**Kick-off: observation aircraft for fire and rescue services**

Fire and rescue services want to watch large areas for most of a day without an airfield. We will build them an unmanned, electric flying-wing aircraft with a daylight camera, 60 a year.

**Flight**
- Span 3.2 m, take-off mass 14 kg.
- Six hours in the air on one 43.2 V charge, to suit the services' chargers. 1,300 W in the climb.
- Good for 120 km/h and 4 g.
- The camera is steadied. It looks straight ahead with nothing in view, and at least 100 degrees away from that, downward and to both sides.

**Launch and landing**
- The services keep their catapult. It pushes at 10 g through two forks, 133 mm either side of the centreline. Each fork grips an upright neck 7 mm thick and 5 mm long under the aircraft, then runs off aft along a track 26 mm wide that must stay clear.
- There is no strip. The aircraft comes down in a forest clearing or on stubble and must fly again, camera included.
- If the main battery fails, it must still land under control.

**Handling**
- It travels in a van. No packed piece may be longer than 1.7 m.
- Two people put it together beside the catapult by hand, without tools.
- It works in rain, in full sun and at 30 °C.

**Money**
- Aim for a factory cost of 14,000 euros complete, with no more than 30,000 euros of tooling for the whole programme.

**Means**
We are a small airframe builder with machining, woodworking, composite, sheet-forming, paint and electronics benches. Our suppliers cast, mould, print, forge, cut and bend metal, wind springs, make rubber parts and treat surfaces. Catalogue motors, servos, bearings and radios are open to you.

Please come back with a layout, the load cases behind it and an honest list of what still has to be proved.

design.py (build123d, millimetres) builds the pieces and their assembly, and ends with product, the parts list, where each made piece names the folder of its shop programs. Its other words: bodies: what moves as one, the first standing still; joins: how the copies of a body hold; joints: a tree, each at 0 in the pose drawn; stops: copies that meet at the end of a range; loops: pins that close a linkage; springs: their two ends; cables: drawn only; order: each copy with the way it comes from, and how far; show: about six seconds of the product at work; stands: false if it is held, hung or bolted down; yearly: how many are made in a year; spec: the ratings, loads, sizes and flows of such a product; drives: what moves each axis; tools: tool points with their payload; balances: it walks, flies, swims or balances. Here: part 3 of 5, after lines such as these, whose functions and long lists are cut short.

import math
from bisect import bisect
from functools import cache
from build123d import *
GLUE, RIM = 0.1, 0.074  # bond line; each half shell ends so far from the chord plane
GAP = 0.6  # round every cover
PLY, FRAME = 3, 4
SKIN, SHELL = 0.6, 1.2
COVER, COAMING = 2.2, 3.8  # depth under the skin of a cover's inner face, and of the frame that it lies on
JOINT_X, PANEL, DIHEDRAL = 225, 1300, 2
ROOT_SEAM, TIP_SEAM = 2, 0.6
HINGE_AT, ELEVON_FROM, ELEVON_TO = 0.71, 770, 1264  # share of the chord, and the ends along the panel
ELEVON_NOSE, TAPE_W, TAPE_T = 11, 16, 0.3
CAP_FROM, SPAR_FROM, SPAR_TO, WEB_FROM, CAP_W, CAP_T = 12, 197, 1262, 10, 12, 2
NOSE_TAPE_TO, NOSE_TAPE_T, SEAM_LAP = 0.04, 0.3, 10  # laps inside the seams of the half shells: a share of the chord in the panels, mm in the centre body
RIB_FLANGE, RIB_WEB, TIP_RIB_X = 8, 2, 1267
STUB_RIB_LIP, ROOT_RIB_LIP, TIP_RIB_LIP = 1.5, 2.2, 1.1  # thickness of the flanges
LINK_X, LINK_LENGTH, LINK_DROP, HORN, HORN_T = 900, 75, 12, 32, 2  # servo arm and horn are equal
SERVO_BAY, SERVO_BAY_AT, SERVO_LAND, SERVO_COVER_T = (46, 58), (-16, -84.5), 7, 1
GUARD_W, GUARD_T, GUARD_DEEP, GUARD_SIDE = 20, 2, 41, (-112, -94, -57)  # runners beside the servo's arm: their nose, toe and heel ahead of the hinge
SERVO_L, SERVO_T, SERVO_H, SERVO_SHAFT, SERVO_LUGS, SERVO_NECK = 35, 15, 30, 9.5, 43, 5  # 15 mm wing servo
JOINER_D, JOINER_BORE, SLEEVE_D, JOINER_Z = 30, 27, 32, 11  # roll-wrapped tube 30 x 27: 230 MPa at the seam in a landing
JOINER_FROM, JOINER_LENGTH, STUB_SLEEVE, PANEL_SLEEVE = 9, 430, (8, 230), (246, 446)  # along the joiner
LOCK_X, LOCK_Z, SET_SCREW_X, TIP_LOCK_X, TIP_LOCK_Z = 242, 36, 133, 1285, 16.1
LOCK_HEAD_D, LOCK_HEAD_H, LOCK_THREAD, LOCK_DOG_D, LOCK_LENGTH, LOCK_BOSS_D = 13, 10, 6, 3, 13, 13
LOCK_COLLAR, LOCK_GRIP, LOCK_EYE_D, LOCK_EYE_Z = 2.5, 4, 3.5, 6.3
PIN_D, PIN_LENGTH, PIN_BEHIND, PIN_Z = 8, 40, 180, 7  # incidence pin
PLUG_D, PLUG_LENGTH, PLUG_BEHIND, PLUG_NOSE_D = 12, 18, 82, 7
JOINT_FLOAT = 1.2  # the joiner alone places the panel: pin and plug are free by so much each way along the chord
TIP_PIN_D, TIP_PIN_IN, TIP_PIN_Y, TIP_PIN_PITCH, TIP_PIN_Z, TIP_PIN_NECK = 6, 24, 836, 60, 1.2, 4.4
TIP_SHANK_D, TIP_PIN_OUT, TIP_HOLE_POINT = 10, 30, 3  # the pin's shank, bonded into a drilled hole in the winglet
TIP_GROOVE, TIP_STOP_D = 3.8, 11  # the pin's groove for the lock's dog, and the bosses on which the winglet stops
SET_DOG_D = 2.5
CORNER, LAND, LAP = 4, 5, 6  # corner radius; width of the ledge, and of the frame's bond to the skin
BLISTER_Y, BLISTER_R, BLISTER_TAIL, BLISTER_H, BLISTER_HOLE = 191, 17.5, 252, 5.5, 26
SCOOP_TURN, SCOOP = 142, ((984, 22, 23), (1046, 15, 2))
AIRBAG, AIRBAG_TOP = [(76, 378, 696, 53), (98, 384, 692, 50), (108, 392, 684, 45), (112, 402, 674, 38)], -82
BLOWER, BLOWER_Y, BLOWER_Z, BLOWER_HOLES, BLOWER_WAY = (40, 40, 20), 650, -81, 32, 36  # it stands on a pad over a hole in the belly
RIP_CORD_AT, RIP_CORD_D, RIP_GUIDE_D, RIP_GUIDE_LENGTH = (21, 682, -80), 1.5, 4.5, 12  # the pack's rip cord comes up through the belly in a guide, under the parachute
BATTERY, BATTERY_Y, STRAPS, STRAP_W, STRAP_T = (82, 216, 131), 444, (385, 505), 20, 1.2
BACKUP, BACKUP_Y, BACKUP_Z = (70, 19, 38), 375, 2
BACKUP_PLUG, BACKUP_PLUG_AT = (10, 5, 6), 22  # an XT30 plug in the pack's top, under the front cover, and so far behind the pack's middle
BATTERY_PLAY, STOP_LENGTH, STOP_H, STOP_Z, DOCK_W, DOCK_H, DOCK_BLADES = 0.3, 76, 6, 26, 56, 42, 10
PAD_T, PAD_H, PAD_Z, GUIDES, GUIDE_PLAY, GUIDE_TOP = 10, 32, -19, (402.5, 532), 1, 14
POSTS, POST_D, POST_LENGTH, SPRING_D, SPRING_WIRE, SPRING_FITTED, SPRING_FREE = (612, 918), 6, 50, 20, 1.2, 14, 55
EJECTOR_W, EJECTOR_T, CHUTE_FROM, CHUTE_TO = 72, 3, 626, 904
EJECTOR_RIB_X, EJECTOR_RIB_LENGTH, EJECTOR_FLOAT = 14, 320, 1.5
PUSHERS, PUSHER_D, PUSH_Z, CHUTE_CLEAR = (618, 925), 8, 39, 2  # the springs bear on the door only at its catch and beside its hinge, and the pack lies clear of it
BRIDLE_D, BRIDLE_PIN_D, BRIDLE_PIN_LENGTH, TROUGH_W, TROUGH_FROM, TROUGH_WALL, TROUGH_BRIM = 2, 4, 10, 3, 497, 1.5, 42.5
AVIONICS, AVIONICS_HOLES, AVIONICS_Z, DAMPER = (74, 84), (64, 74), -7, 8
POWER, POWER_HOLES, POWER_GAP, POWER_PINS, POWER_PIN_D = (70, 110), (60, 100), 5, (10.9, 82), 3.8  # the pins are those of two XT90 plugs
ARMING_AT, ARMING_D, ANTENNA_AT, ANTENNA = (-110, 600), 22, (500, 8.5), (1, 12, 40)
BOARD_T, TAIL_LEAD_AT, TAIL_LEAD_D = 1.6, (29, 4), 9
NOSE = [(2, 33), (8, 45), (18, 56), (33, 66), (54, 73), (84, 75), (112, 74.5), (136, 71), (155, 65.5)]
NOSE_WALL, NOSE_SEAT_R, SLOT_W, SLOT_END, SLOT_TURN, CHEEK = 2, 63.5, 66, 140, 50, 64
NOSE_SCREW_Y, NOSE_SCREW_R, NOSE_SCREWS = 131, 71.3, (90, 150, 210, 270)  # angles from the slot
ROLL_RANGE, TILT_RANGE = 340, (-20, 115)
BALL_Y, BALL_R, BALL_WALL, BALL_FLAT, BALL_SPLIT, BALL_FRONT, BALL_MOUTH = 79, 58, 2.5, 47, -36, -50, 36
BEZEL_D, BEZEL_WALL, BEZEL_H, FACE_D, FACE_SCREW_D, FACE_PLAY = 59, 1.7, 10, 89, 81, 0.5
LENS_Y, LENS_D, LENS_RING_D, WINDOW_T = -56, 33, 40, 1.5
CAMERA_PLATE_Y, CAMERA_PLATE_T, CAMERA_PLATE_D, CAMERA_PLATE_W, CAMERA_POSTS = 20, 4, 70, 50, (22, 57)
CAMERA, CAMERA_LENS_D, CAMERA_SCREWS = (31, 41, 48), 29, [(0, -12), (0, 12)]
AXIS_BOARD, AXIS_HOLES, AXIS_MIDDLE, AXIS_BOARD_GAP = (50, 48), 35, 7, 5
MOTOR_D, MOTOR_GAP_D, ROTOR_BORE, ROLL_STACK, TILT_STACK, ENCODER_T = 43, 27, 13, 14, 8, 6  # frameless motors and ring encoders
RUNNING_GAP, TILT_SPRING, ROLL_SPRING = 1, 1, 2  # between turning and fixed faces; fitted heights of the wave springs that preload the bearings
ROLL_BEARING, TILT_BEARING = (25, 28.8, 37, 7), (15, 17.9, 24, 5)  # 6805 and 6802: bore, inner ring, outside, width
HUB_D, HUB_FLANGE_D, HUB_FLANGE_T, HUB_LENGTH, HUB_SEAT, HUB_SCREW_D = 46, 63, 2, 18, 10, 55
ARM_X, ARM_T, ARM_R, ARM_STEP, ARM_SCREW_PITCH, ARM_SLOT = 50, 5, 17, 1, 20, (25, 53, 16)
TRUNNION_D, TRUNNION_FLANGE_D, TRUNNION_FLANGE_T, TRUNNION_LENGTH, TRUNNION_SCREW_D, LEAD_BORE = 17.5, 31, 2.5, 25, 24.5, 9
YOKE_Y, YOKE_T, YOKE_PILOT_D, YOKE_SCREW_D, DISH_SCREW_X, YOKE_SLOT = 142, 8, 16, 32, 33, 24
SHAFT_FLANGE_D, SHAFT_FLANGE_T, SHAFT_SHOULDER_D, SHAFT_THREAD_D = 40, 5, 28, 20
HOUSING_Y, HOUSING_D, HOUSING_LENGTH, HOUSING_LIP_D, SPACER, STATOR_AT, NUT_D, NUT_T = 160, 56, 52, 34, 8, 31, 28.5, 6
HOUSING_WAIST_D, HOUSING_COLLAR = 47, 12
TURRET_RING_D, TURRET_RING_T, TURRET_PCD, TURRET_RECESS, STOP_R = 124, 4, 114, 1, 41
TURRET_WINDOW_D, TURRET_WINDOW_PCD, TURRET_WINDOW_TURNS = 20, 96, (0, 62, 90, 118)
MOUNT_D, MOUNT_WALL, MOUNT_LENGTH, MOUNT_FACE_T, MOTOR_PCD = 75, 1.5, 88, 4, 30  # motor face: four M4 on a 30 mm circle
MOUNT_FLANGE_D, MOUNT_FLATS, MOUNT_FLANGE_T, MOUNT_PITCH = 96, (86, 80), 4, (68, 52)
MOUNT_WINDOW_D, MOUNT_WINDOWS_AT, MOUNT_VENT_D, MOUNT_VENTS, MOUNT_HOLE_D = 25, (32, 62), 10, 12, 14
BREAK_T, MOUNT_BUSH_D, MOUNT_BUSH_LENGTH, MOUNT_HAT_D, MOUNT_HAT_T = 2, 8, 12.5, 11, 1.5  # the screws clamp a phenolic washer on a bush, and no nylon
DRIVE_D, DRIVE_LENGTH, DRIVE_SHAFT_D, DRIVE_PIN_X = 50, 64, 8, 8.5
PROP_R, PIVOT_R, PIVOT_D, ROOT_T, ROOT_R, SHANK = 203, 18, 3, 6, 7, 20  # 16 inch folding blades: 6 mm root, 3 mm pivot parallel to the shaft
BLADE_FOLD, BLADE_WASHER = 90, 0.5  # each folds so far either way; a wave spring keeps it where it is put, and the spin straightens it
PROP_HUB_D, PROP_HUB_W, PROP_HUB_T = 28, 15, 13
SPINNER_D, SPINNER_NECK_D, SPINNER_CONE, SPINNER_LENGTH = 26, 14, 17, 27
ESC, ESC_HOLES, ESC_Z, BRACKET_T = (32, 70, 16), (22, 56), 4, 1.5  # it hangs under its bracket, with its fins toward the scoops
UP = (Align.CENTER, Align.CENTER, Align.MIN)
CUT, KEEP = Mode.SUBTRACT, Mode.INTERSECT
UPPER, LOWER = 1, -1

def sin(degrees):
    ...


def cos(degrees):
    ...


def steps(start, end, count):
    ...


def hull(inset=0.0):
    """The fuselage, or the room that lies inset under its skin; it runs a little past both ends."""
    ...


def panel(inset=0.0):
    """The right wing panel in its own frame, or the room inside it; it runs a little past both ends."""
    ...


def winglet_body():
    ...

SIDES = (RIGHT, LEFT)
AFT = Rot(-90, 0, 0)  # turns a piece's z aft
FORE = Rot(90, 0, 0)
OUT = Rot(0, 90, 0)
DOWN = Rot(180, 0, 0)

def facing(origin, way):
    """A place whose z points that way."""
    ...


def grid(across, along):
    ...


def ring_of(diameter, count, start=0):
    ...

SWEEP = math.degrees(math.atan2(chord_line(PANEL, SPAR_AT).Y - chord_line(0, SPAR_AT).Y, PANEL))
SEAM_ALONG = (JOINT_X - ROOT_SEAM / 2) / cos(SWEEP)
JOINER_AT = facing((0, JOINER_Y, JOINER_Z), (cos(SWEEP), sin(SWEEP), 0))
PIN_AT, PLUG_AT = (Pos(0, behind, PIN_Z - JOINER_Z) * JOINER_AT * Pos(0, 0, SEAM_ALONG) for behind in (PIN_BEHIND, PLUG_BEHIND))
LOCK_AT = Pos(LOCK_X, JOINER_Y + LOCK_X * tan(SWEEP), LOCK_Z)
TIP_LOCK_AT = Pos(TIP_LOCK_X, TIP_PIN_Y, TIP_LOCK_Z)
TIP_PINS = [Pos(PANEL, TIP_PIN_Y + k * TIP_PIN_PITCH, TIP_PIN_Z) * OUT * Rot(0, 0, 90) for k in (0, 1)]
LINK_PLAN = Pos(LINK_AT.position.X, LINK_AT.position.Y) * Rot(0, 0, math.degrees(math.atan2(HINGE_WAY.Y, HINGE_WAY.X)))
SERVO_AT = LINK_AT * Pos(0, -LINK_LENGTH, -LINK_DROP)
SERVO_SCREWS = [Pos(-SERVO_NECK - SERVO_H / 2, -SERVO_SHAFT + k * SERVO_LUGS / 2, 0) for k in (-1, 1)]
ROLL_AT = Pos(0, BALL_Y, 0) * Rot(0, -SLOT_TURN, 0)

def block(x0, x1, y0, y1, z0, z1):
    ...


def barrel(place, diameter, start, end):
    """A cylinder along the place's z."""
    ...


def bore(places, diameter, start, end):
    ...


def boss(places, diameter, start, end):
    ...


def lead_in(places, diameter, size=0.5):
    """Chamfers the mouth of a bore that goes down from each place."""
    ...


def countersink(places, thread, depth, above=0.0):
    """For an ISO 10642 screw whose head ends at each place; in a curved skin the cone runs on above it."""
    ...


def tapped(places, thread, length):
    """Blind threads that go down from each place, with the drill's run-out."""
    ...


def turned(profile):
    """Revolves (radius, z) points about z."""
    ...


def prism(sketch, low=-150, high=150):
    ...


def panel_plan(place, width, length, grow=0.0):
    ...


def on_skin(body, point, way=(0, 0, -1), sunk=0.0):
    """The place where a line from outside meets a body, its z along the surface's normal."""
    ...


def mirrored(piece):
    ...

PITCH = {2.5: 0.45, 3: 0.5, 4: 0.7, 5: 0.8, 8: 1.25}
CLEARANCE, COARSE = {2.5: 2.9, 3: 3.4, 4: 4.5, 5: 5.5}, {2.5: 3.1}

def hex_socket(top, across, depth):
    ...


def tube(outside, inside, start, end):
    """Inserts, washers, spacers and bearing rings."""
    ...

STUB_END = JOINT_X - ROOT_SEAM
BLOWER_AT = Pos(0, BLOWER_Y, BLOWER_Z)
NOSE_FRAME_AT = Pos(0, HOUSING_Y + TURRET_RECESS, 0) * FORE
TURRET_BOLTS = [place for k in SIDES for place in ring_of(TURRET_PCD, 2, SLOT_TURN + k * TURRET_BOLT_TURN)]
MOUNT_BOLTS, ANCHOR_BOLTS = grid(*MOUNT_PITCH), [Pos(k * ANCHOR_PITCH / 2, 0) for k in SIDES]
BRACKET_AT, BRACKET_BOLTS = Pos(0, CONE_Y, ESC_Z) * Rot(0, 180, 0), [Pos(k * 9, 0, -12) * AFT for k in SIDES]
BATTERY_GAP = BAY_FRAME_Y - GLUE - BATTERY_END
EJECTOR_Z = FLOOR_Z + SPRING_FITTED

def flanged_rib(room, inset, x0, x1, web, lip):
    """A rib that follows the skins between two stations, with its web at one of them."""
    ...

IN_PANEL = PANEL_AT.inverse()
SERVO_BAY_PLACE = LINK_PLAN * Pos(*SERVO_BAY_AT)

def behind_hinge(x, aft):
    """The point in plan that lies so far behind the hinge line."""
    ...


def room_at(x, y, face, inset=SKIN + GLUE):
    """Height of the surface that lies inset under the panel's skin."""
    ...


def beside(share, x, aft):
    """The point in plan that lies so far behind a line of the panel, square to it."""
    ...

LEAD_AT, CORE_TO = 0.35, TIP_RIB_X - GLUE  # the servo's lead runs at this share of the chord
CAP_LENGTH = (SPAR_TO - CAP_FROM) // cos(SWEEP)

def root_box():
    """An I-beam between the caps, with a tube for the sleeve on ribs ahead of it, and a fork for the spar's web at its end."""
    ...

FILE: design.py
@cache
def make_right_root_rib():
    outboard, lock = block(0, 100, 0, 900, -60, 60), IN_PANEL * LOCK_AT
    box = root_box()
    seam = block(STUB_END + GLUE / 2, 300, 0, 900, -60, 60).moved(IN_PANEL)  # two bosses reach across the seam, and stop the panel on the stub's rib
    with BuildPart() as rib:
        flanged_rib(panel, SKIN + GLUE, 0, RIB_FLANGE, 0, ROOT_RIB_LIP)
        add(box)
        for place, diameter, length, limit in ((JOINER_AT * Pos(0, 0, SEAM_ALONG), SLEEVE_D + 5, 30, seam), (PIN_AT, PIN_D + 9, 22, seam), (PLUG_AT, PLUG_D + 5, 18, outboard)):
            add(barrel(IN_PANEL * place, diameter, -12, length) & limit)
        boss([lock], LOCK_BOSS_D, -12, 0)
        bore([IN_PANEL * JOINER_AT], SLEEVE_D + 2 * GLUE, 150, PANEL_SLEEVE[1] + GLUE)
        bore([IN_PANEL * JOINER_AT], 20, 150, PANEL_SLEEVE[1] + 3)  # lets the air out as the joiner goes in
        bore([IN_PANEL * PIN_AT], PIN_D + GLUE, -20, PIN_LENGTH / 2)
        bore([IN_PANEL * PLUG_AT], PLUG_D + 2 * GLUE, -20, 30)
        bore([lock], 5, -12, 0)
    return rib.part

def make_left_root_rib():
    return mirrored(make_right_root_rib())


@cache
def make_right_tip_rib():
    end = PANEL - TIP_SEAM
    with BuildPart() as rib:
        add(block(TIP_RIB_X, end, 0, 1200, -60, 60))
        add(panel(SKIN + GLUE), mode=KEEP)
        for front, back in ((0, TIP_PIN_Y - 6), (TIP_PIN_Y + 6, TIP_PIN_Y + TIP_PIN_PITCH - 1), (TIP_PIN_Y + TIP_PIN_PITCH + 1, TIP_PIN_Y + 175)):
            add(block(TIP_RIB_X + RIB_WEB, end + 1, front, back, -60, 60) & panel(SKIN + GLUE + TIP_RIB_LIP), mode=CUT)
        boss(TIP_PINS[1:], TIP_STOP_D, TIP_RIB_X + 1 - PANEL, -1)
        boss([TIP_LOCK_AT], LOCK_BOSS_D, -8, 0)
        boss(TIP_PINS, TIP_STOP_D, -2, 0)  # across the seam: pushed home on them, the winglet has its groove under the lock
        bore(TIP_PINS, TIP_PIN_D + 0.2, -TIP_PIN_IN - 1, 1)
        lead_in(TIP_PINS, TIP_PIN_D + 0.2)
        bore([TIP_LOCK_AT], 5, -LOCK_THREAD - 1, 0)
        bore([TIP_LOCK_AT], LOCK_DOG_D + 0.3, -LOCK_LENGTH - 1, 0)
    return rib.part


def make_left_tip_rib():
    return mirrored(make_right_tip_rib())


@cache
def servo_cover_screws():
    return [on_skin(panel(), (SERVO_BAY_PLACE * p).position, (0, 0, 1)) for p in grid(SERVO_BAY[0] + SERVO_LAND, SERVO_BAY[1] + SERVO_LAND)]


@cache
def make_right_servo_frame():
    lugs = [SERVO_AT * p for p in SERVO_SCREWS]
    with BuildPart() as frame:
        add(prism(panel_plan(SERVO_BAY_PLACE, *SERVO_BAY, SERVO_LAND + LAP), -40, 0))
        add(panel(SKIN + GLUE), mode=KEEP)
        add(panel(SERVO_COVER_T + 1.3), mode=CUT)
        add(prism(panel_plan(SERVO_BAY_PLACE, *SERVO_BAY, SERVO_LAND + GAP), -40, 0)[0] - panel(SERVO_COVER_T), mode=CUT)
        add(prism(panel_plan(SERVO_BAY_PLACE, *SERVO_BAY, 1.5), -40, SERVO_AT.position.Z + 6)[0] & panel(SERVO_COVER_T + 0.4))
        boss(servo_cover_screws(), 6, -8.5, -SERVO_COVER_T - 0.6)
        add(prism(panel_plan(SERVO_BAY_PLACE, *SERVO_BAY)), mode=CUT)
        for place, way in zip(lugs, (-1, 1)):
            add(block(-7, 7, *sorted((way * -3.7, way * 8.5)), 1, 7).moved(place))
        bore(lugs, 1.8, 0, 8)
        bore(servo_cover_screws(), 1.8, -7.5, 0)
        add(block(-40, -30, -12, -2, -4, 20).moved(SERVO_AT * Pos(-4, 0, 0)), mode=CUT)
    return frame.part


def make_left_servo_frame():
    return mirrored(make_right_servo_frame())


@cache
def make_right_servo_cover():
    with BuildSketch() as slot:
        with Locations(LINK_PLAN * Pos(0, -LINK_LENGTH)):
            SlotOverall(30, 5, rotation=90)
    nose, toe, heel = GUARD_SIDE
    with BuildPart() as guard:  # it meets the ground before the servo's arm; the clevis screw goes in through its hole
        with BuildSketch(Plane.YZ):
            Polygon((nose, 0), (nose, -14), (toe, -GUARD_DEEP), (heel, -GUARD_DEEP), (heel, 0), align=None)
        extrude(amount=GUARD_W / 2, both=True)
        with BuildSketch(Plane.YZ):
            Polygon((nose + 2.5, 1), (nose + 2.5, -14), (toe + 3, -GUARD_DEEP - 1), (0, -GUARD_DEEP - 1), (0, 1), align=None)
        extrude(amount=GUARD_W / 2 - GUARD_T, both=True, mode=CUT)
        bore([LINK_PLAN.inverse() * SERVO_AT * Pos(0, 0, -HORN) * OUT], 7.5, -20, 20)
    with BuildPart() as cover:
        add(prism(panel_plan(SERVO_BAY_PLACE, *SERVO_BAY, SERVO_LAND), -40, 0))
        add(panel(), mode=KEEP)
        add(guard.part.moved(LINK_PLAN))
        add(panel(SERVO_COVER_T), mode=CUT)
        add(prism(slot.sketch), mode=CUT)
        bore(servo_cover_screws(), 2.5, -3, 1)
    return cover.part


def make_left_servo_cover():
    return mirrored(make_right_servo_cover())


LOCK_PROFILE = [(0, LOCK_HEAD_H), (LOCK_HEAD_D / 2 - 3, LOCK_HEAD_H), (LOCK_HEAD_D / 2, LOCK_HEAD_H - 3), (LOCK_HEAD_D / 2, 0), (1.5, 0), (1.5, -1.5), (2, -2),
                (2, 0.5 - LOCK_THREAD), (LOCK_DOG_D / 2, -LOCK_THREAD), (LOCK_DOG_D / 2, 0.4 - LOCK_LENGTH), (LOCK_DOG_D / 2 - 0.4, -LOCK_LENGTH), (0, -LOCK_LENGTH)]


def make_lock():
    with BuildPart() as lock:
        turned(LOCK_PROFILE)
        for side in SIDES:
            add(block(-10, 10, *sorted((side * LOCK_GRIP / 2, side * 10)), LOCK_COLLAR, 20), mode=CUT)
        bore([Pos(0, 0, LOCK_EYE_Z) * AFT], LOCK_EYE_D, -5, 5)
    return lock.part


# ---------------------------------------------------------------- winglets

def winglet_pin_profile():
    r, shank, neck, (outer, inner) = TIP_PIN_D / 2, TIP_SHANK_D / 2, TIP_PIN_NECK / 2, (TIP_LOCK_X - PANEL + k * TIP_GROOVE / 2 for k in SIDES)
    return [(0, TIP_PIN_OUT), (shank - 0.5, TIP_PIN_OUT), (shank, TIP_PIN_OUT - 0.5), (shank, 0), (r, 0), (r, outer), (neck, outer), (neck, inner), (r, inner),
            (r, 1 - TIP_PIN_IN), (r - 1, -TIP_PIN_IN), (0, -TIP_PIN_IN)]


def make_winglet_pin():
    with BuildPart() as pin:
        turned(winglet_pin_profile())
    return pin.part


WINGLET_PINS = [Pos(-PANEL, 0, 0) * pin for pin in TIP_PINS]


@cache
def make_right_winglet():
    with BuildPart() as winglet:
        add(winglet_body())
        bore(WINGLET_PINS, TIP_SHANK_D + GLUE, -1, TIP_PIN_OUT)
        with Locations(*(pin * Pos(0, 0, TIP_PIN_OUT) for pin in WINGLET_PINS)):
            Cone((TIP_SHANK_D + GLUE) / 2, 0, TIP_HOLE_POINT, align=(Align.CENTER, Align.CENTER, Align.MIN), mode=CUT)
    return winglet.part


def make_left_winglet():
    return mirrored(make_right_winglet())


# ---------------------------------------------------------------- turret

def nose_body(inset=0.0):
    """The nose's solid about the ball's centre, or the room inside it, which is open behind."""
    line = Edge.make_spline([(r, y - BALL_Y, 0) for y, r in NOSE])
    points = [line @ t + Vector(-(line % t).Y, (line % t).X) * inset for t in steps(0, 1, 14)]
    first, last = points[0], points[-1]
    corners = [last, *[last + Vector(0, 2 * inset)] * bool(inset), Vector(0, last.Y + 2 * inset), Vector(0, first.Y), first]
    return Solid.revolve(Face(Wire([Edge.make_spline(points), *Wire.make_polygon(corners, close=False).edges()])), 360, Axis.Y)


def radial(turn, radius, y):
    return Rot(0, 180 + turn, 0) * Pos(0, y - BALL_Y, radius)


NOSE_SEATS = [radial(turn, NOSE_SCREW_R, NOSE_SCREW_Y) for turn in NOSE_SCREWS]


def make_nose_shell():
    front = NOSE[0][0] - BALL_Y
    with BuildSketch() as slot:
        with Locations((0, (SLOT_END - BALL_Y - 100) / 2)):
            RectangleRounded(SLOT_W, SLOT_END - BALL_Y + 100, 16)
    with BuildPart() as shell:
        add(nose_body())
        add(nose_body(NOSE_WALL), mode=CUT)
        add([barrel(seat, 12, -10, 0) & nose_body(1) for seat in NOSE_SEATS])
        add(block(-80, 80, -100, SLOT_END - BALL_Y - 16, -CHEEK - 1, 1.2 - CHEEK) & nose_body(1))  # a lip behind each cheek
        bore([AFT], 2 * NOSE_SEAT_R, NOSE_SCREW_Y - 10 - BALL_Y, 100)
        bore([AFT], SLOT_W, front - 1, front + 20)
        add(prism(slot.sketch, -100, 0), mode=CUT)
        add(block(-80, 80, -100, SLOT_END - BALL_Y - 16, -100, -CHEEK), mode=CUT)
        countersink(NOSE_SEATS, 3, 9)
    return shell.part


DISH_SCREWS = [Pos(k * DISH_SCREW_X, 0) for k in SIDES]
YOKE_SCREWS = ring_of(YOKE_SCREW_D, 4, 45)
DISH_R = NOSE_SEAT_R - 0.2


def make_shell_carrier():
    back = Pos(0, YOKE_Y + YOKE_T - BALL_Y, 0) * AFT
    seats = [radial(turn, DISH_R, NOSE_SCREW_Y) for turn in NOSE_SCREWS]
    with BuildPart() as dish:
        boss([back], 2 * DISH_R + 4, -6, 2)
        bore([back], 2 * DISH_R - 4, -7, 0)
        for seat in seats:
            add(block(-5, 5, -5, YOKE_Y + YOKE_T - NOSE_SCREW_Y, -7, 1).moved(seat))
        add(barrel(back, 2 * DISH_R, -30, 30), mode=KEEP)
        bore(seats, 4, -8, 1)
        boss([back * p for p in DISH_SCREWS], 9, 0, 5)
        bore([back * p for p in DISH_SCREWS], 4, -1, 6)
        bore([back], SHAFT_FLANGE_D + 0.4, -1, 6)
        bore([along_tilt(ARM_X, side) * p for side in SIDES for p in ARM_SCREWS], 7.4, 0, 12)  # way in for the arms' screws
        bore([ROLL_AT.inverse() * NOSE_FRAME_AT * p for p in TURRET_BOLTS], 8.2, 0, 14)
        # Lug that meets the stop pin
        boss([back * Pos(0, STOP_R)], 5, 0, 6)
    return dish.part


def yoke_base_plan():
    with BuildSketch() as outline:
        Rectangle(2 * (ARM_X + ARM_STEP), 2 * ARM_R)
    return outline.sketch


YOKE_END_HOLES = [Pos(k * (ARM_X + ARM_STEP), j * ARM_SCREW_PITCH / 2, -YOKE_T / 2) * Rot(0, k * 90, 0) for k in SIDES for j in SIDES]


def make_yoke_base():  # its z points aft from the face on the roll shaft
    with BuildPart() as base:
        extrude(yoke_base_plan(), -YOKE_T)
        bore([Pos()], YOKE_PILOT_D, -3, 0)
        lead_in([Pos()], YOKE_PILOT_D, 0.3)
        with BuildSketch():
            SlotCenterPoint((-YOKE_SLOT / 2, 0), (0, 0), LEAD_BORE)
        extrude(amount=-YOKE_T, mode=CUT)
        bore([*YOKE_SCREWS, *DISH_SCREWS], CLEARANCE[3], -YOKE_T, 0)
        bore([*YOKE_SCREWS, *DISH_SCREWS], 6, -YOKE_T, 3 - YOKE_T)
        tapped(YOKE_END_HOLES, 3, 8)
    return base.part


ARM_LENGTH = YOKE_Y + YOKE_T - BALL_Y
ARM_SCREWS = [Pos(k * ARM_SCREW_PITCH / 2, ARM_LENGTH - YOKE_T / 2, ARM_T) for k in SIDES]
TRUNNION_SCREWS = ring_of(TRUNNION_SCREW_D, 3, -90)


def yoke_arm_plan():
    with BuildSketch() as outline:
        Circle(ARM_R)
        Rectangle(2 * ARM_R, ARM_LENGTH, align=(Align.CENTER, Align.MIN))
    return outline.sketch


def make_yoke_arm():  # its z points outward along the tilt axis
    with BuildPart() as arm:
        extrude(yoke_arm_plan(), ARM_T)
        add(block(-20, 20, ARM_LENGTH - YOKE_T, ARM_LENGTH, 0, ARM_STEP), mode=CUT)
        bore([Pos()], TRUNNION_D, 0, ARM_T)
        lead_in([Pos(0, 0, ARM_T)], TRUNNION_D, 0.3)
        with BuildSketch():
            with Locations((0, (ARM_SLOT[0] + ARM_SLOT[1]) / 2)):
                SlotOverall(ARM_SLOT[1] - ARM_SLOT[0], ARM_SLOT[2], rotation=90)
        extrude(amount=ARM_T, mode=CUT)
        bore(TRUNNION_SCREWS, 2.5, 0, ARM_T)
        countersink(ARM_SCREWS, 3, ARM_T)
    return arm.part


def trunnion_profile():
    hub, r, seat = -(ARM_X + ARM_T - BALL_FLAT - HUB_FLANGE_T), TRUNNION_D / 2 - 0.01, ROTOR_BORE / 2
    shoulder, rotor = hub + TILT_SPRING, hub + HUB_SEAT - HUB_LENGTH
    end, journal = TRUNNION_FLANGE_T - TRUNNION_LENGTH, TILT_BEARING[0] / 2 - 0.01  # the journal is 15 g6: only the outer rings, which turn under the load, are pressed
    return [(LEAD_BORE / 2, TRUNNION_FLANGE_T - 1), (LEAD_BORE / 2 + 1, TRUNNION_FLANGE_T), (TRUNNION_FLANGE_D / 2, TRUNNION_FLANGE_T), (TRUNNION_FLANGE_D / 2, 0),
            (r, 0), (r, shoulder), (journal, shoulder), (journal, rotor + 0.3), (journal - 0.3, rotor), (seat, rotor), (seat, end + 0.5), (seat - 0.5, end),
            (LEAD_BORE / 2 + 0.5, end), (LEAD_BORE / 2, end + 0.5)]


def make_trunnion():
    with BuildPart() as trunnion:
        turned(trunnion_profile())
        bore(TRUNNION_SCREWS, CLEARANCE[2.5], 0, TRUNNION_FLANGE_T)
    return trunnion.part


HUB_SCREWS = ring_of(HUB_SCREW_D, 3, 20)  # clear of the yoke's arm
STOP_PIN_FIT = 2.98
TILT_STOP = math.degrees(math.asin((ARM_R + 1.5) / (HUB_SCREW_D / 2))) + 3  # a pin meets the yoke's arm 3 degrees past each end of the range
TILT_PINS = [Rot(0, 0, 90 - end + k * TILT_STOP) * Pos(HUB_SCREW_D / 2, 0) for end, k in zip(TILT_RANGE, SIDES)]


def tilt_hub_profile():
    bearing, wide, seat = TILT_BEARING[2] / 2 - 0.005, TILT_BEARING[3], MOTOR_D / 2 + 0.02  # the bearing's seat is 24 M7
    relief, floor = MOTOR_GAP_D / 2 + RUNNING_GAP, HUB_SEAT - HUB_LENGTH + RUNNING_GAP  # clear of rotor and encoder ring
    return [(bearing, -0.3), (bearing + 0.3, 0), (HUB_FLANGE_D / 2, 0), (HUB_FLANGE_D / 2, -HUB_FLANGE_T), (HUB_D / 2, -HUB_FLANGE_T), (HUB_D / 2, 0.4 - HUB_LENGTH),
            (HUB_D / 2 - 0.4, -HUB_LENGTH), (seat + 0.3, -HUB_LENGTH), (seat, 0.3 - HUB_LENGTH), (seat, HUB_SEAT - HUB_LENGTH),
            (relief, HUB_SEAT - HUB_LENGTH), (relief, floor), (bearing - 1.5, floor), (bearing - 1.5, -wide), (bearing, -wide)]


def make_tilt_hub():
    with BuildPart() as hub:
        turned(tilt_hub_profile())
        countersink(HUB_SCREWS, 2.5, HUB_FLANGE_T)
        bore(TILT_PINS, STOP_PIN_FIT, -HUB_FLANGE_T, 0)
    return hub.part


def along_tilt(x, side):
    """A place on the tilt axis whose z points outward and whose y points aft."""
    return Pos(side * x, 0, 0) * Rot(0, side * 90, 0)


SPLIT_AT = Pos(0, BALL_SPLIT, 0) * FORE
FACE_SCREWS = [SPLIT_AT * p for p in ring_of(FACE_SCREW_D, 4, 45)]
CAMERA_PLATE_AT = Pos(0, CAMERA_PLATE_Y + CAMERA_PLATE_T, 0) * FORE
AXIS_SCREWS = grid(AXIS_HOLES, AXIS_HOLES)


def ball(inset=0.0):
    return Solid.make_sphere(BALL_R - inset, Plane.XZ, -90, 90) & block(inset - BALL_FLAT, BALL_FLAT - inset, BALL_FRONT + inset, 70, -70, 70)


def make_ball_body():
    hubs, posts = [along_tilt(BALL_FLAT, side) for side in SIDES], [CAMERA_PLATE_AT * p for p in grid(*CAMERA_POSTS)]
    with BuildPart() as body:
        add(ball())
        add(ball(BALL_WALL) & block(5.5 - BALL_FLAT, BALL_FLAT - 5.5, BALL_SPLIT + 6, 70, -70, 70), mode=CUT)
        add(block(-70, 70, -70, BALL_SPLIT, -70, 70), mode=CUT)
        add([barrel(post, 8, -30, 0) & ball(1) for post in posts])
        bore([SPLIT_AT], 2 * BALL_MOUTH, -7, 0)
        lead_in([SPLIT_AT], 2 * BALL_MOUTH, 0.8)
        bore(hubs, HUB_D + 0.2, -8, 0)
        lead_in(hubs, HUB_D + 0.2)
        bore([hub * p for hub in hubs for p in HUB_SCREWS] + FACE_SCREWS, 3.5, -4.5, 0)
        bore([hubs[0] * p for p in TILT_PINS], 4, -2.5, 0)
        bore(posts, 4, -7, 0)
    return body.part


LENS_AT = Pos(0, LENS_Y, 0) * FORE
SEAL_AT, SEAL_CORD = SPLIT_AT * Pos(0, 0, -3), 1.5


def make_ball_face():
    front = Pos(0, BALL_FRONT, 0) * FORE
    with BuildPart() as face:
        add(ball() & barrel(SPLIT_AT, FACE_D, 0, 40))
        boss([SPLIT_AT], 2 * BALL_MOUTH - FACE_PLAY, -5.5, 0)
        add(tube(2 * BALL_MOUTH + 1, 2 * BALL_MOUTH - 1.6 * SEAL_CORD, -1, 1).moved(SEAL_AT), mode=CUT)
        add(Solid.make_cone(BALL_MOUTH - 3, BALL_MOUTH - 9, 5, Plane(SPLIT_AT * Pos(0, 0, 6))), mode=CUT)
        bore([SPLIT_AT], 2 * BALL_MOUTH - 6, -6, 6)
        boss([front], BEZEL_D, -2, BEZEL_H)
        bore([LENS_AT], BEZEL_D - 2 * BEZEL_WALL, 0, BEZEL_H)
        bore([LENS_AT], 2 * BALL_MOUTH - 18, -12, -3)
        add(tube(LENS_RING_D, LENS_D + 2, -1, 1.5).moved(LENS_AT))
        bore([LENS_AT], LENS_D + 2 * GLUE, -WINDOW_T - GLUE, 2)
        bore([LENS_AT], LENS_D - 2, -10, 0)
        bore(FACE_SCREWS, COARSE[2.5], -1, 10)
        with BuildSketch(*(Plane(screw * Pos(0, 0, 2)) for screw in FACE_SCREWS)):  # the heads' seats are open to the rim
            SlotCenterPoint((3, 0), (0, 0), 5.4)
        extrude(amount=10, mode=CUT)
    return face.part


def make_camera_plate():
    with BuildPart() as plate:
        with BuildSketch():
            Circle(CAMERA_PLATE_D / 2)
            Rectangle(CAMERA_PLATE_W, 100, mode=KEEP)
            with Locations(*grid(*CAMERA_POSTS)):
                Circle(CLEARANCE[3] / 2, mode=CUT)
            with Locations(*CAMERA_SCREWS):
                Circle(CLEARANCE[2.5] / 2, mode=CUT)
            with Locations(*AXIS_SCREWS):
                Circle(1.5, mode=CUT)
        extrude(amount=CAMERA_PLATE_T)
    return plate.part


BEARINGS_END = 2 * ROLL_BEARING[3] + SPACER


def roll_housing_profile():
    r, bearing, seat, end = HOUSING_D / 2 - 0.02, ROLL_BEARING[2] / 2 + 0.01, MOTOR_D / 2 + 0.02, HOUSING_LENGTH
    lip = BEARINGS_END + 0.5  # the seat is 37 G6: the front outer ring is bonded in it, and the rear one slides under the spring
    return [(seat, end - 0.5), (seat + 0.5, end), (r - 0.5, end), (r, end - 0.5), (r, end - HOUSING_COLLAR), (HOUSING_WAIST_D / 2, end - HOUSING_COLLAR),
            (HOUSING_WAIST_D / 2, HOUSING_COLLAR), (r, HOUSING_COLLAR), (r, 0.3), (r - 0.3, 0), (bearing + 0.4, 0), (bearing, 0.4),
            (bearing, lip), (HOUSING_LIP_D / 2, lip), (HOUSING_LIP_D / 2, STATOR_AT), (seat, STATOR_AT)]


HOUSING_HOLES = [p * DOWN for p in AXIS_SCREWS] + [Pos(0, 0, HOUSING_LENGTH) * p for p in AXIS_SCREWS]


def make_roll_housing():
    with BuildPart() as housing:
        turned(roll_housing_profile())
        tapped(HOUSING_HOLES, 3, 8)
    return housing.part


JOURNAL_AT = HOUSING_Y - YOKE_Y - YOKE_T
THREAD_AT = JOURNAL_AT + BEARINGS_END
ROTOR_AT = JOURNAL_AT + STATOR_AT


def roll_shaft_profile():
    end, pilot, journal, thread, seat, hole = JOURNAL_AT + HOUSING_LENGTH, YOKE_PILOT_D / 2 - 0.01, ROLL_BEARING[0] / 2 + 0.003, SHAFT_THREAD_D / 2, ROTOR_BORE / 2, LEAD_BORE / 2  # the journal is 25 k5
    return [(hole, end - 0.5), (hole + 0.5, end), (seat - 0.5, end), (seat, end - 0.5), (seat, ROTOR_AT), (thread - 0.7, ROTOR_AT), (thread, ROTOR_AT - 0.7),
            (thread, THREAD_AT + 1.5), (thread - 0.7, THREAD_AT + 1.5), (thread - 0.7, THREAD_AT - 0.5), (journal - 0.5, THREAD_AT - 0.5), (journal, THREAD_AT - 1),
            (journal, JOURNAL_AT), (SHAFT_SHOULDER_D / 2, JOURNAL_AT), (SHAFT_SHOULDER_D / 2, SHAFT_FLANGE_T), (SHAFT_FLANGE_D / 2, SHAFT_FLANGE_T), (SHAFT_FLANGE_D / 2, 0),
            (pilot, 0), (pilot, -2), (pilot - 0.5, -2.5), (hole + 1, -2.5), (hole, -1.5)]


def make_roll_shaft():
    with BuildPart() as shaft:
        turned(roll_shaft_profile())
        bore(YOKE_SCREWS, 3, 0, SHAFT_FLANGE_T)
    return shaft.part


NUT_HOLES = ring_of((NUT_D + SHAFT_THREAD_D) / 2, 2)


def make_roll_nut():  # M20 x 1, tightened by a pin spanner
    with BuildPart() as nut:
        add(tube(NUT_D, SHAFT_THREAD_D, 0, NUT_T))
        bore(NUT_HOLES, 2, 0, NUT_T)
    return nut.part


INNER_SPACER, OUTER_SPACER = (SHAFT_SHOULDER_D, ROLL_BEARING[0] + 0.1), (ROLL_BEARING[2] - 0.1, HOUSING_LIP_D)


def make_inner_spacer():
    return tube(*INNER_SPACER, 0, SPACER)


def make_outer_spacer():
    return tube(*OUTER_SPACER, 0, SPACER - ROLL_SPRING)


ROLL_STOP = Pos(0, STOP_R)  # the carrier's lug meets it from either side, 4 degrees past each end of the range
TURRET_WINDOWS = [place for turn in TURRET_WINDOW_TURNS for place in ring_of(TURRET_WINDOW_PCD, 2, SLOT_TURN + turn)]


def make_turret_ring():  # its z points forward from the nose frame
    with BuildPart() as ring:
        add(tube(TURRET_RING_D, HOUSING_LIP_D, 0, TURRET_RING_T))
        bore([Pos()], HOUSING_D, 0, TURRET_RECESS)
        bore(TURRET_BOLTS, CLEARANCE[4], 0, TURRET_RING_T)
        bore(TURRET_WINDOWS, TURRET_WINDOW_D, 0, TURRET_RING_T)
        bore([ROLL_STOP], STOP_PIN_FIT, 0, TURRET_RING_T)
        countersink([Pos(0, 0, TURRET_RING_T) * p for p in AXIS_SCREWS], 3, TURRET_RING_T)
    return ring.part


# ---------------------------------------------------------------- propulsion

MOTOR_BOLTS = ring_of(MOTOR_PCD, 4)
MOUNT_BORE = MOUNT_D - 2 * MOUNT_WALL
MOTOR_VENTS = ring_of(MOUNT_BORE - MOUNT_VENT_D - 1, MOUNT_VENTS)
MOUNT_WINDOWS = [facing((0, 0, z), (k * sin(SCOOP_TURN), -cos(SCOOP_TURN), 0)) * Pos(0, 0, MOUNT_D / 2) for k in SIDES for z in MOUNT_WINDOWS_AT]
MOUNT_PROFILE = [(MOUNT_HOLE_D / 2, MOUNT_LENGTH), (MOUNT_D / 2 - 0.5, MOUNT_LENGTH), (MOUNT_D / 2, MOUNT_LENGTH - 0.5), (MOUNT_D / 2, MOUNT_FLANGE_T + 1), (MOUNT_D / 2 + 1, MOUNT_FLANGE_T),
                 (MOUNT_FLANGE_D / 2, MOUNT_FLANGE_T), (MOUNT_FLANGE_D / 2, 0), (MOUNT_BORE / 2 + 0.5, 0), (MOUNT_BORE / 2, 0.5),
                 (MOUNT_BORE / 2, MOUNT_LENGTH - MOUNT_FACE_T), (MOUNT_HOLE_D / 2, MOUNT_LENGTH - MOUNT_FACE_T)]


def mount_flange_plan():
    with BuildSketch() as outline:
        Circle(MOUNT_FLANGE_D / 2)
        Rectangle(*MOUNT_FLATS, mode=KEEP)
    return outline.sketch


def make_motor_mount():  # it is also the motor's heat sink: the scoops' air enters by its windows, passes the controller and leaves round the motor
    with BuildPart() as mount:
        turned(MOUNT_PROFILE)
        extrude(mount_flange_plan(), MOUNT_LENGTH, mode=KEEP)
        bore(MOUNT_BOLTS, CLEARANCE[4], 0, MOUNT_FLANGE_T)
        bore(MOTOR_BOLTS, CLEARANCE[4], MOUNT_LENGTH - MOUNT_FACE_T, MOUNT_LENGTH)
        bore(MOTOR_VENTS, MOUNT_VENT_D, MOUNT_LENGTH - MOUNT_FACE_T, MOUNT_LENGTH)
        bore(MOUNT_WINDOWS, MOUNT_WINDOW_D, -8, 1)
    return mount.part


MOUNT_BUSH_PROFILE = [(2, 0), (MOUNT_BUSH_D / 2 - 0.4, 0), (MOUNT_BUSH_D / 2, -0.4), (MOUNT_BUSH_D / 2, -MOUNT_BUSH_LENGTH), (MOUNT_HAT_D / 2, -MOUNT_BUSH_LENGTH),
                      (MOUNT_HAT_D / 2, -MOUNT_BUSH_LENGTH - MOUNT_HAT_T), (2, -MOUNT_BUSH_LENGTH - MOUNT_HAT_T)]


def make_mount_bush():  # tapped through, and bonded in from the front, so that its hat takes the pull
    with BuildPart() as bush:
        turned(MOUNT_BUSH_PROFILE)
    return bush.part


BRACKET_W, BRACKET_L, BRACKET_H, BRACKET_BEND, ESC_Y = 30, 74, 18, 1.5, 39


def make_controller_bracket():  # its origin is the outer corner of the bend
    with BuildPart() as bracket:
        with BuildSketch(Plane.YZ) as side:
            Polygon((0, 0), (0, -BRACKET_H), (BRACKET_T, -BRACKET_H), (BRACKET_T, -BRACKET_T), (BRACKET_L, -BRACKET_T), (BRACKET_L, 0), align=None)
            fillet(side.vertices().sort_by_distance((0, 0, 0))[1], BRACKET_BEND)
            fillet(side.vertices().sort_by_distance((0, 0, 0))[0], BRACKET_BEND + BRACKET_T)
        extrude(amount=BRACKET_W / 2, both=True)
        bore(BRACKET_BOLTS, CLEARANCE[3], -1, 3)
        bore([Pos(0, ESC_Y) * p for p in grid(*ESC_HOLES)], CLEARANCE[3], -3, 1)
    return bracket.part


FORK_FROM, FORK_W = PIVOT_R - ROOT_R - 0.5, ROOT_T + 2 * BLADE_WASHER
HUB_PIVOTS = [Pos(0, k * PIVOT_R) for k in SIDES]


def prop_hub_plan():
    with BuildSketch() as outline:
        Circle(PROP_HUB_D / 2)
        SlotCenterToCenter(2 * PIVOT_R, PROP_HUB_W, rotation=90)
        fillet([v for v in outline.vertices() if 1 < abs(v.Y) < PROP_HUB_D / 2], 4)
    return outline.sketch


def make_propeller_hub():  # a folded blade's shoulder stops on its fork's floor
    with BuildPart() as hub:
        extrude(prop_hub_plan(), PROP_HUB_T)
        with Locations(*((0, k * (FORK_FROM + 10), PROP_HUB_T / 2) for k in SIDES)):
            Box(PROP_HUB_D, 20, FORK_W, mode=CUT)
        bore([Pos()], DRIVE_SHAFT_D + 0.02, 0, PROP_HUB_T)
        bore([Pos(DRIVE_PIN_X, 0)], 3.1, 0, PROP_HUB_T)
        bore(HUB_PIVOTS, PIVOT_D + 0.1, 0, PROP_HUB_T)
    return hub.part


SPINNER_PROFILE = [(0, SPINNER_LENGTH), (SPINNER_NECK_D / 2 - 3, SPINNER_LENGTH), (SPINNER_NECK_D / 2, SPINNER_LENGTH - 3), (SPINNER_NECK_D / 2, SPINNER_CONE),
                   (SPINNER_D / 2, 2), (SPINNER_D / 2, 0), (0, 0)]
SPINNER_THREAD, SPINNER_TOMMY_Z = 10, 20.5


def make_spinner():
    with BuildPart() as spinner:
        turned(SPINNER_PROFILE)
        tapped([DOWN], DRIVE_SHAFT_D, SPINNER_THREAD)
        bore([Pos(0, 0, SPINNER_TOMMY_Z) * OUT], 2.5, -12, 12)
    return spinner.part


# ---------------------------------------------------------------- circuit boards

def board(size, holes, *bores):
    with BuildPart() as card:
        with BuildSketch():
            RectangleRounded(*size, 4)
            with Locations(*grid(*holes)):
                Circle(1.6, mode=CUT)
            for x, y, diameter in bores:
                with Locations((x, y)):
                    Circle(diameter / 2, mode=CUT)
        extrude(amount=BOARD_T)
    return card.part


def make_autopilot_board():
    return board(AVIONICS, AVIONICS_HOLES)


def make_power_board():
    return board(POWER, POWER_HOLES, *((p.position.X, p.position.Y, POWER_PIN_D) for p in grid(*POWER_PINS)))


def make_axis_board():
    return board(AXIS_BOARD, (AXIS_HOLES, AXIS_HOLES), (0, 0, AXIS_MIDDLE))



def female(places, d, length):
    return [{"male": False, "d": d, "pitch": PITCH[d], "from": tuple(p.position), "to": tuple((p * Pos(0, 0, -length)).position)} for p in places]


def male(d, start, end, pitch=None):
    return {"male": True, "d": d, "pitch": pitch or PITCH[d], "from": [0, 0, start], "to": [0, 0, end]}


def carbon_tube(outside, inside, start, end, holes=()):
    with BuildPart() as pipe:
        add(tube(outside, inside, start, end))
        chamfer([edge for edge in pipe.edges().filter_by(GeomType.CIRCLE) if abs(2 * edge.radius - JOINER_D) < 1], 0.5)  # lead-ins where joiner and sleeve meet
        for x, diameter in holes:
            bore([Pos(0, 0, x / cos(SWEEP)) * AFT], diameter, 0, outside)
    return pipe.part


def make_joiner():  # its holes are drilled through the lock's and the set screw's bosses, with the panel pushed home
    return carbon_tube(JOINER_D, JOINER_BORE, JOINER_FROM, JOINER_FROM + JOINER_LENGTH, [(LOCK_X, LOCK_DOG_D + 0.5), (SET_SCREW_X, SET_DOG_D + 0.2)])


def make_stub_sleeve():
    return carbon_tube(SLEEVE_D, JOINER_D + 0.1, *STUB_SLEEVE, [(SET_SCREW_X, 4.5)])


def make_panel_sleeve():
    return carbon_tube(SLEEVE_D, JOINER_D + 0.1, *PANEL_SLEEVE, [(LOCK_X, 4.5)])


def make_spar_cap():
    with BuildPart() as cap:
        Box(CAP_LENGTH, CAP_W, CAP_T)
    return cap.part


def make_rear_cap():
    with BuildPart() as cap:
        Box(2 * (STUB_END - RIB_FLANGE - 1), CAP_T, CAP_W)
    return cap.part

def make_ejector_rib():  # on edge; with two of them the plate sags 0.2 mm under its springs
    with BuildPart() as rib:
        Box(CAP_T, EJECTOR_RIB_LENGTH, CAP_W, align=(Align.CENTER, Align.CENTER, Align.MAX))
    return rib.part


@cache
def make_right_nose_tape():
    with BuildSketch() as strip:
        Polygon(*(beside(share, x, aft) for share, x, aft in ((0, RIB_FLANGE + 1, -5), (0, CORE_TO, -5), (NOSE_TAPE_TO, CORE_TO, 0), (NOSE_TAPE_TO, RIB_FLANGE + 1, 0))), align=None)
    with BuildPart() as tape:
        add(prism(strip.sketch))
        add(panel(SKIN + GLUE), mode=KEEP)
        add(panel(SKIN + GLUE + NOSE_TAPE_T), mode=CUT)
    return tape.part


def make_left_nose_tape():
    return mirrored(make_right_nose_tape())


@cache
def make_right_hinge_tape():
    def section(x):
        ys = [behind_hinge(x, aft)[1] for aft in (-TAPE_W / 2, TAPE_W / 2)]
        return Wire.make_polygon([(x, y, room_at(x, y, UPPER, SKIN + 0.03) - drop) for y, drop in zip(ys + ys[::-1], (0, 0, TAPE_T, TAPE_T))])
    with BuildPart() as tape:
        add(Solid.make_loft([section(ELEVON_FROM + 1), section(ELEVON_TO - 1)], ruled=True))
    return tape.part


def make_left_hinge_tape():
    return mirrored(make_right_hinge_tape())


def make_servo_case():  # the output is on x, at the origin
    with BuildPart() as case:
        with Locations((-SERVO_NECK - SERVO_H / 2, -SERVO_SHAFT, 0)):
            Box(SERVO_H, SERVO_L, SERVO_T)
        fillet(case.edges().filter_by(Axis.X), 1.5)
        with BuildSketch():
            with Locations((-SERVO_NECK - SERVO_H / 2, -SERVO_SHAFT)):
                RectangleRounded(9, SERVO_LUGS + 7, 3)
        extrude(amount=1, both=True)
        bore(SERVO_SCREWS, 2.4, -2, 2)
        boss([OUT], 11, -SERVO_NECK, 1.5 - SERVO_NECK)
        bore([OUT], 6.06, -SERVO_NECK - 6, 0)
    return case.part


def make_servo_output():  # 25-tooth spline with its aluminium arm, which points along -z
    with BuildPart() as output:
        with BuildSketch(Plane.YZ):
            Circle(5)
            Polygon((-5, 0), (-3, -HORN), (3, -HORN), (5, 0), align=None)
            with Locations((0, -HORN)):
                Circle(3)
                Circle(1.3, mode=CUT)
        extrude(amount=HORN_T / 2, both=True)
        boss([OUT], 9, 1.6 - SERVO_NECK, 0)
        boss([OUT], 6, -SERVO_NECK - 5.9, 0)
    return output.part


CLEVIS_W, CLEVIS_LENGTH, CLEVIS_THREAD = 5.4, 20, 9


def make_clevis():  # the eye is on x, and the shank runs along z
    with BuildPart() as clevis:
        with BuildSketch(Plane.YZ):
            Circle(2.7)
            Rectangle(5.4, 11, align=(Align.CENTER, Align.MIN))
        extrude(amount=CLEVIS_W / 2, both=True)
        boss([Pos()], 5, 10, CLEVIS_LENGTH)
        add(block(-HORN_T / 2 - 0.1, HORN_T / 2 + 0.1, -5, 5, -5, 9), mode=CUT)
        bore([OUT], 2.55, -5, 5)
        bore([Pos()], 2.5, CLEVIS_LENGTH - CLEVIS_THREAD, CLEVIS_LENGTH)
    return clevis.part


PUSHROD = 50


def make_pushrod():
    with BuildPart() as rod:
        turned([(0, 0), (1.25, 0), (1.25, 0.3 - PUSHROD), (0.95, -PUSHROD), (0, -PUSHROD)])
    return rod.part


def make_wing_socket():
    with BuildPart() as socket:
        boss([Pos()], PLUG_D, -PLUG_LENGTH, -3)
        bore([Pos()], PLUG_NOSE_D + 2 * JOINT_FLOAT, -10, 0)  # its contacts float inside
        lead_in([Pos(0, 0, -3)], PLUG_NOSE_D + 2 * JOINT_FLOAT)
        add(block(-0.7 - JOINT_FLOAT, 0.7 + JOINT_FLOAT, 0, PLUG_D / 2 - 0.7, -10, 0), mode=CUT)
    return socket.part


def make_wing_plug():
    with BuildPart() as plug:
        r = PLUG_NOSE_D / 2
        turned([(0, -9.5), (r - 1.5, -9.5), (r, -7), (r, 3), (PLUG_D / 2, 3), (PLUG_D / 2, PLUG_LENGTH), (0, PLUG_LENGTH)])
        add(block(-0.7, 0.7, 0, PLUG_D / 2 - 1.1, -6.5, 3))
    return plug.part


def rounded_box(size, radius):
    with BuildPart() as box:
        Box(*size, align=UP)
        fillet(box.edges(), radius)
    return box.part


def dock_blades(play):
    """The contacts on which the battery slides down, about the middle of its rear bottom edge."""
    return [block(k * DOCK_BLADES - 0.75 - play, k * DOCK_BLADES + 0.75 + play, -8 - play, 1, -1 if play else 4, 28 + play) for k in SIDES]


def make_battery():
    with BuildPart() as pack:
        add(rounded_box(BATTERY, 3))
        add([blade_.moved(Pos(0, BATTERY[1] / 2)) for blade_ in dock_blades(GUIDE_PLAY + BATTERY_PLAY)], mode=CUT)
        with BuildSketch(Plane.XZ.offset(-BATTERY[1] / 2)):  # funnels
            with Locations(*((k * DOCK_BLADES, 0) for k in SIDES)):
                Polygon((-5, 0), (5, 0), (0, 8), align=None)
        extrude(amount=9, mode=CUT)
        add(block(-10, 10, -35, 35, BATTERY[2], BATTERY[2] + 6) - block(-11, 11, -33.8, 33.8, BATTERY[2], BATTERY[2] + 4.8))  # lifting loop
    return pack.part


def make_battery_dock():
    with BuildPart() as dock:
        add(block(-DOCK_W / 2, DOCK_W / 2, BATTERY_PLAY, BATTERY_GAP, GLUE, DOCK_H))
        chamfer(dock.edges().group_by(Axis.Z)[-1].sort_by(Axis.Y)[0], 3)
        add(dock_blades(0))
    return dock.part


def make_backup_battery():
    with BuildPart() as pack:
        add(rounded_box(BACKUP, 6))
        with Locations((BACKUP_PLUG_AT, 0, BACKUP[2])):
            Box(*BACKUP_PLUG[:2], 2 * BACKUP_PLUG[2], mode=CUT)
    return pack.part


def make_backup_plug():  # its sprung contacts grip in the pack's socket
    with BuildPart() as plug:
        Box(BACKUP_PLUG[0], BACKUP_PLUG[1] + 0.06, 2 * BACKUP_PLUG[2])
        Box(BACKUP_PLUG[0] + 2, BACKUP_PLUG[1] + 2, BACKUP_PLUG[2] + 4, align=UP)
    return plug.part


def strap(width, height):
    """A webbing loop about y that lies on a rectangle."""
    with BuildPart() as loop:
        with BuildSketch(Plane.XZ):
            RectangleRounded(width + 2 * STRAP_T, height + 2 * STRAP_T, STRAP_T + 0.1)
            Rectangle(width, height, mode=CUT)
        extrude(amount=STRAP_W / 2, both=True)
    return loop.part


def make_battery_strap():
    return strap(BATTERY[0], BATTERY[2] + PLY)


def make_backup_strap():
    return strap(BACKUP[1] + PLY, BACKUP[2])


def make_parachute():
    with BuildPart() as pack:
        add(block(-EJECTOR_W / 2, EJECTOR_W / 2, CHUTE_FROM, CHUTE_TO, EJECTOR_Z + EJECTOR_T, 80))
        fillet(pack.edges().filter_by(Axis.Z), 12)
        add(hull(COVER + CHUTE_CLEAR), mode=KEEP)
    return pack.part


def airbag_outline(depth, front, back, half):
    def spot(turn):
        r = (cos(turn) ** 4 + sin(turn) ** 4) ** -0.25
        return Vector(half * r * sin(turn), (front + back) / 2 + (back - front) / 2 * r * cos(turn), -depth)
    return Wire([Edge.make_spline([spot(turn) for turn in steps(0, 360, 24)[:-1]], periodic=True, parameters=list(range(25)))])


def make_airbag():  # packed: loops on a rip cord close the cover along its middle. The parachute draws the cord out, and the blower's air then lifts a flap in the bag's mouth
    sole = -AIRBAG[-1][0]
    with BuildPart() as pack:
        add(Solid.make_loft([airbag_outline(*row) for row in AIRBAG]))
        split(bisect_by=Plane.XY.offset(AIRBAG_TOP), keep=Keep.BOTTOM)
        add(hull(-GLUE), mode=CUT)
        add(block(-0.5, 0.5, AIRBAG[-1][1] + 8, AIRBAG[-1][2] - 8, sole - 1, sole + 1), mode=CUT)
        bore([BLOWER_AT], BLOWER_WAY, -18, 0)
        boss([Pos(*RIP_CORD_AT)], RIP_GUIDE_D, -RIP_GUIDE_LENGTH, 0)
        bore([Pos(*RIP_CORD_AT)], RIP_CORD_D + 0.5, -RIP_GUIDE_LENGTH, 0)
    return pack.part


def make_blower():
    with BuildPart() as blower:
        with BuildSketch():
            RectangleRounded(*BLOWER[:2], 3)
            Circle(BLOWER[0] / 2 - 1, mode=CUT)
            with Locations(*grid(BLOWER_HOLES, BLOWER_HOLES)):
                Circle(1.75, mode=CUT)
        extrude(amount=BLOWER[2])
        boss([Pos()], 18, 0, BLOWER[2] - 1)
        add([block(-1, 1, 0, BLOWER[0] / 2 - 0.5, 0, 2).moved(Rot(0, 0, turn)) for turn in range(0, 360, 90)])
        with PolarLocations(13, 7), Locations(Pos(0, 0, BLOWER[2] / 2 + 1) * Rot(35, 0, 0)):
            Box(10, 1, 13)
    return blower.part


POST_THREAD, BRIDLE_PIN_THREAD = 9.5, 7


def shoulder_screw(d, length, thread, thread_length, head_d, head_h):
    """ISO 7379; its origin is where the shoulder seats."""
    with BuildPart() as screw:
        turned([(0, -thread_length), (thread / 2, -thread_length), (thread / 2, 0), (d / 2, 0), (d / 2, length), (head_d / 2, length), (head_d / 2, length + head_h), (0, length + head_h)])
        hex_socket(length + head_h, d / 2, 0.55 * head_h)
    return screw.part


def make_ejector_post():
    return shoulder_screw(POST_D, POST_LENGTH, 5, POST_THREAD, 10, 4.5)


def make_bridle_pin():
    return shoulder_screw(BRIDLE_PIN_D, BRIDLE_PIN_LENGTH, 3, BRIDLE_PIN_THREAD, 7, 3)


def make_damper():
    with BuildPart() as damper:
        boss([Pos()], 8, 0, DAMPER)
        boss([Pos()], 3, -4, 0)
        bore([Pos()], 3, DAMPER - 5.5, DAMPER)
    return damper.part


def make_radio():
    with BuildPart() as radio:
        with BuildSketch():
            RectangleRounded(*AVIONICS, 4)
            with Locations(*grid(*AVIONICS_HOLES)):
                Circle(1.7, mode=CUT)
        extrude(amount=BOARD_T)
        Box(AVIONICS[0] - 6, AVIONICS_HOLES[1] - 10, 15, align=UP)
        with Locations((0, 0, 15)):
            with GridLocations(7, 0, 9, 1):
                Box(1.5, AVIONICS_HOLES[1] - 14, 4, align=UP)
        boss([Pos(k * 14, AVIONICS_HOLES[1] / 2 - 5, 8) * AFT for k in SIDES], 6.4, 0, 9)
    return radio.part


def make_navigation_antenna():
    with BuildPart() as antenna:
        Cylinder(BLISTER_HOLE / 2 - 1, 9, align=(Align.CENTER, Align.CENTER, Align.MAX))
    return antenna.part


def make_data_antenna():
    with BuildPart() as antenna:
        Box(*ANTENNA)
    return antenna.part


def make_arming_socket():
    with BuildPart() as socket:
        boss([Pos()], ARMING_D, 0, 14)
        add(block(-8, 8, -4, 4, 0, 9), mode=CUT)
    return socket.part


def make_arming_plug():
    with BuildPart() as plug:
        add(block(-8, 8, -4.03, 4.03, 0, 9))  # its sprung contacts grip in the socket
        add(block(-10, 10, -5, 5, -12, 0))
        bore([Pos(0, 0, -7) * AFT], 5, -6, 6)
    return plug.part


def make_motor_controller():
    with BuildPart() as controller:
        Box(ESC[0], ESC[1], ESC[2] - 5, align=UP)
        with GridLocations(5, 0, 7, 1):
            Box(1.6, ESC[1] - 10, ESC[2], align=UP)
        bore(grid(*ESC_HOLES), 3, 0, 6)
    return controller.part


def make_power_spacer():
    with BuildPart() as spacer:
        with BuildSketch():
            RegularPolygon(2.75, 6, major_radius=False)
            Circle(1.5, mode=CUT)
        extrude(amount=-POWER_GAP)
    return spacer.part


def make_static_manifold():  # its barbs lie along x
    with BuildPart() as manifold:
        Box(12, 8, 12, align=(Align.CENTER, Align.MIN, Align.CENTER))
        boss([Pos(0, 4, k * 3) * OUT for k in SIDES], 2.5, -12, 12)
        bore([Pos(0, 4, k * 3) * OUT for k in SIDES], 1.2, -12, 12)
    return manifold.part


COUPLER_PORTS = [Pos(x, -HOUSING_D / 2 - 3, HOUSING_LENGTH) for x in (2.5, -2.5)]


def make_video_coupler():  # on the roll housing's rear collar
    with BuildPart() as coupler:
        add(block(-5, 5, -HOUSING_D / 2 - 6, 3 - HOUSING_D / 2, HOUSING_LENGTH - HOUSING_COLLAR, HOUSING_LENGTH))
        bore([Pos()], HOUSING_D + GLUE, 0, HOUSING_LENGTH)
        bore(COUPLER_PORTS, 3, -3, 0)
    return coupler.part


DRIVE_FOOT, DRIVE_SHAFT_OUT = 8, PROP_HUB_T + 9


def make_motor_stator():
    with BuildPart() as stator:
        boss([Pos()], DRIVE_D, 0, DRIVE_FOOT)
        boss([Pos()], 16, 0, DRIVE_LENGTH - 12)
        with BuildSketch(Plane.XY.offset(DRIVE_FOOT + 6)):
            Circle(12)
            with PolarLocations(15, 12):
                Rectangle(10, 5)
        extrude(amount=34)
        bore([Pos()], DRIVE_SHAFT_D + 0.06, 0, DRIVE_LENGTH)
        bore(MOTOR_BOLTS, 4, 0, DRIVE_FOOT - 0.5)
    return stator.part


def make_motor_rotor():
    with BuildPart() as rotor:
        r = DRIVE_D / 2
        turned([(0, -3.1), (5.5, -3.1), (5.5, -0.1), (DRIVE_SHAFT_D / 2, -0.1), (DRIVE_SHAFT_D / 2, DRIVE_LENGTH - 11.9), (8, DRIVE_LENGTH - 11.9), (r - 4, DRIVE_LENGTH - 10),
                (r - 4, DRIVE_FOOT + 1), (r, DRIVE_FOOT + 1), (r, DRIVE_LENGTH - 9), (r - 5, DRIVE_LENGTH - 4), (12, DRIVE_LENGTH - 4), (12, DRIVE_LENGTH),
                (DRIVE_SHAFT_D / 2, DRIVE_LENGTH), (DRIVE_SHAFT_D / 2, DRIVE_LENGTH + DRIVE_SHAFT_OUT), (0, DRIVE_LENGTH + DRIVE_SHAFT_OUT)])
        bore(ring_of(32, 6), 6, DRIVE_LENGTH - 12, DRIVE_LENGTH)
        boss([Pos(DRIVE_PIN_X, 0)], 3, DRIVE_LENGTH, DRIVE_LENGTH + 5)
    return rotor.part


# Blade rows: distance from the pivot, chord, thickness, pitch angle
PROP_BLADE = [(SHANK, 13, 5.6, 0), (48, 23, 4.6, 24), (75, 32, 4, 23), (105, 33, 3.2, 18), (140, 26, 2.4, 14), (170, 16, 1.6, 12), (PROP_R - PIVOT_R, 6, 1, 11)]
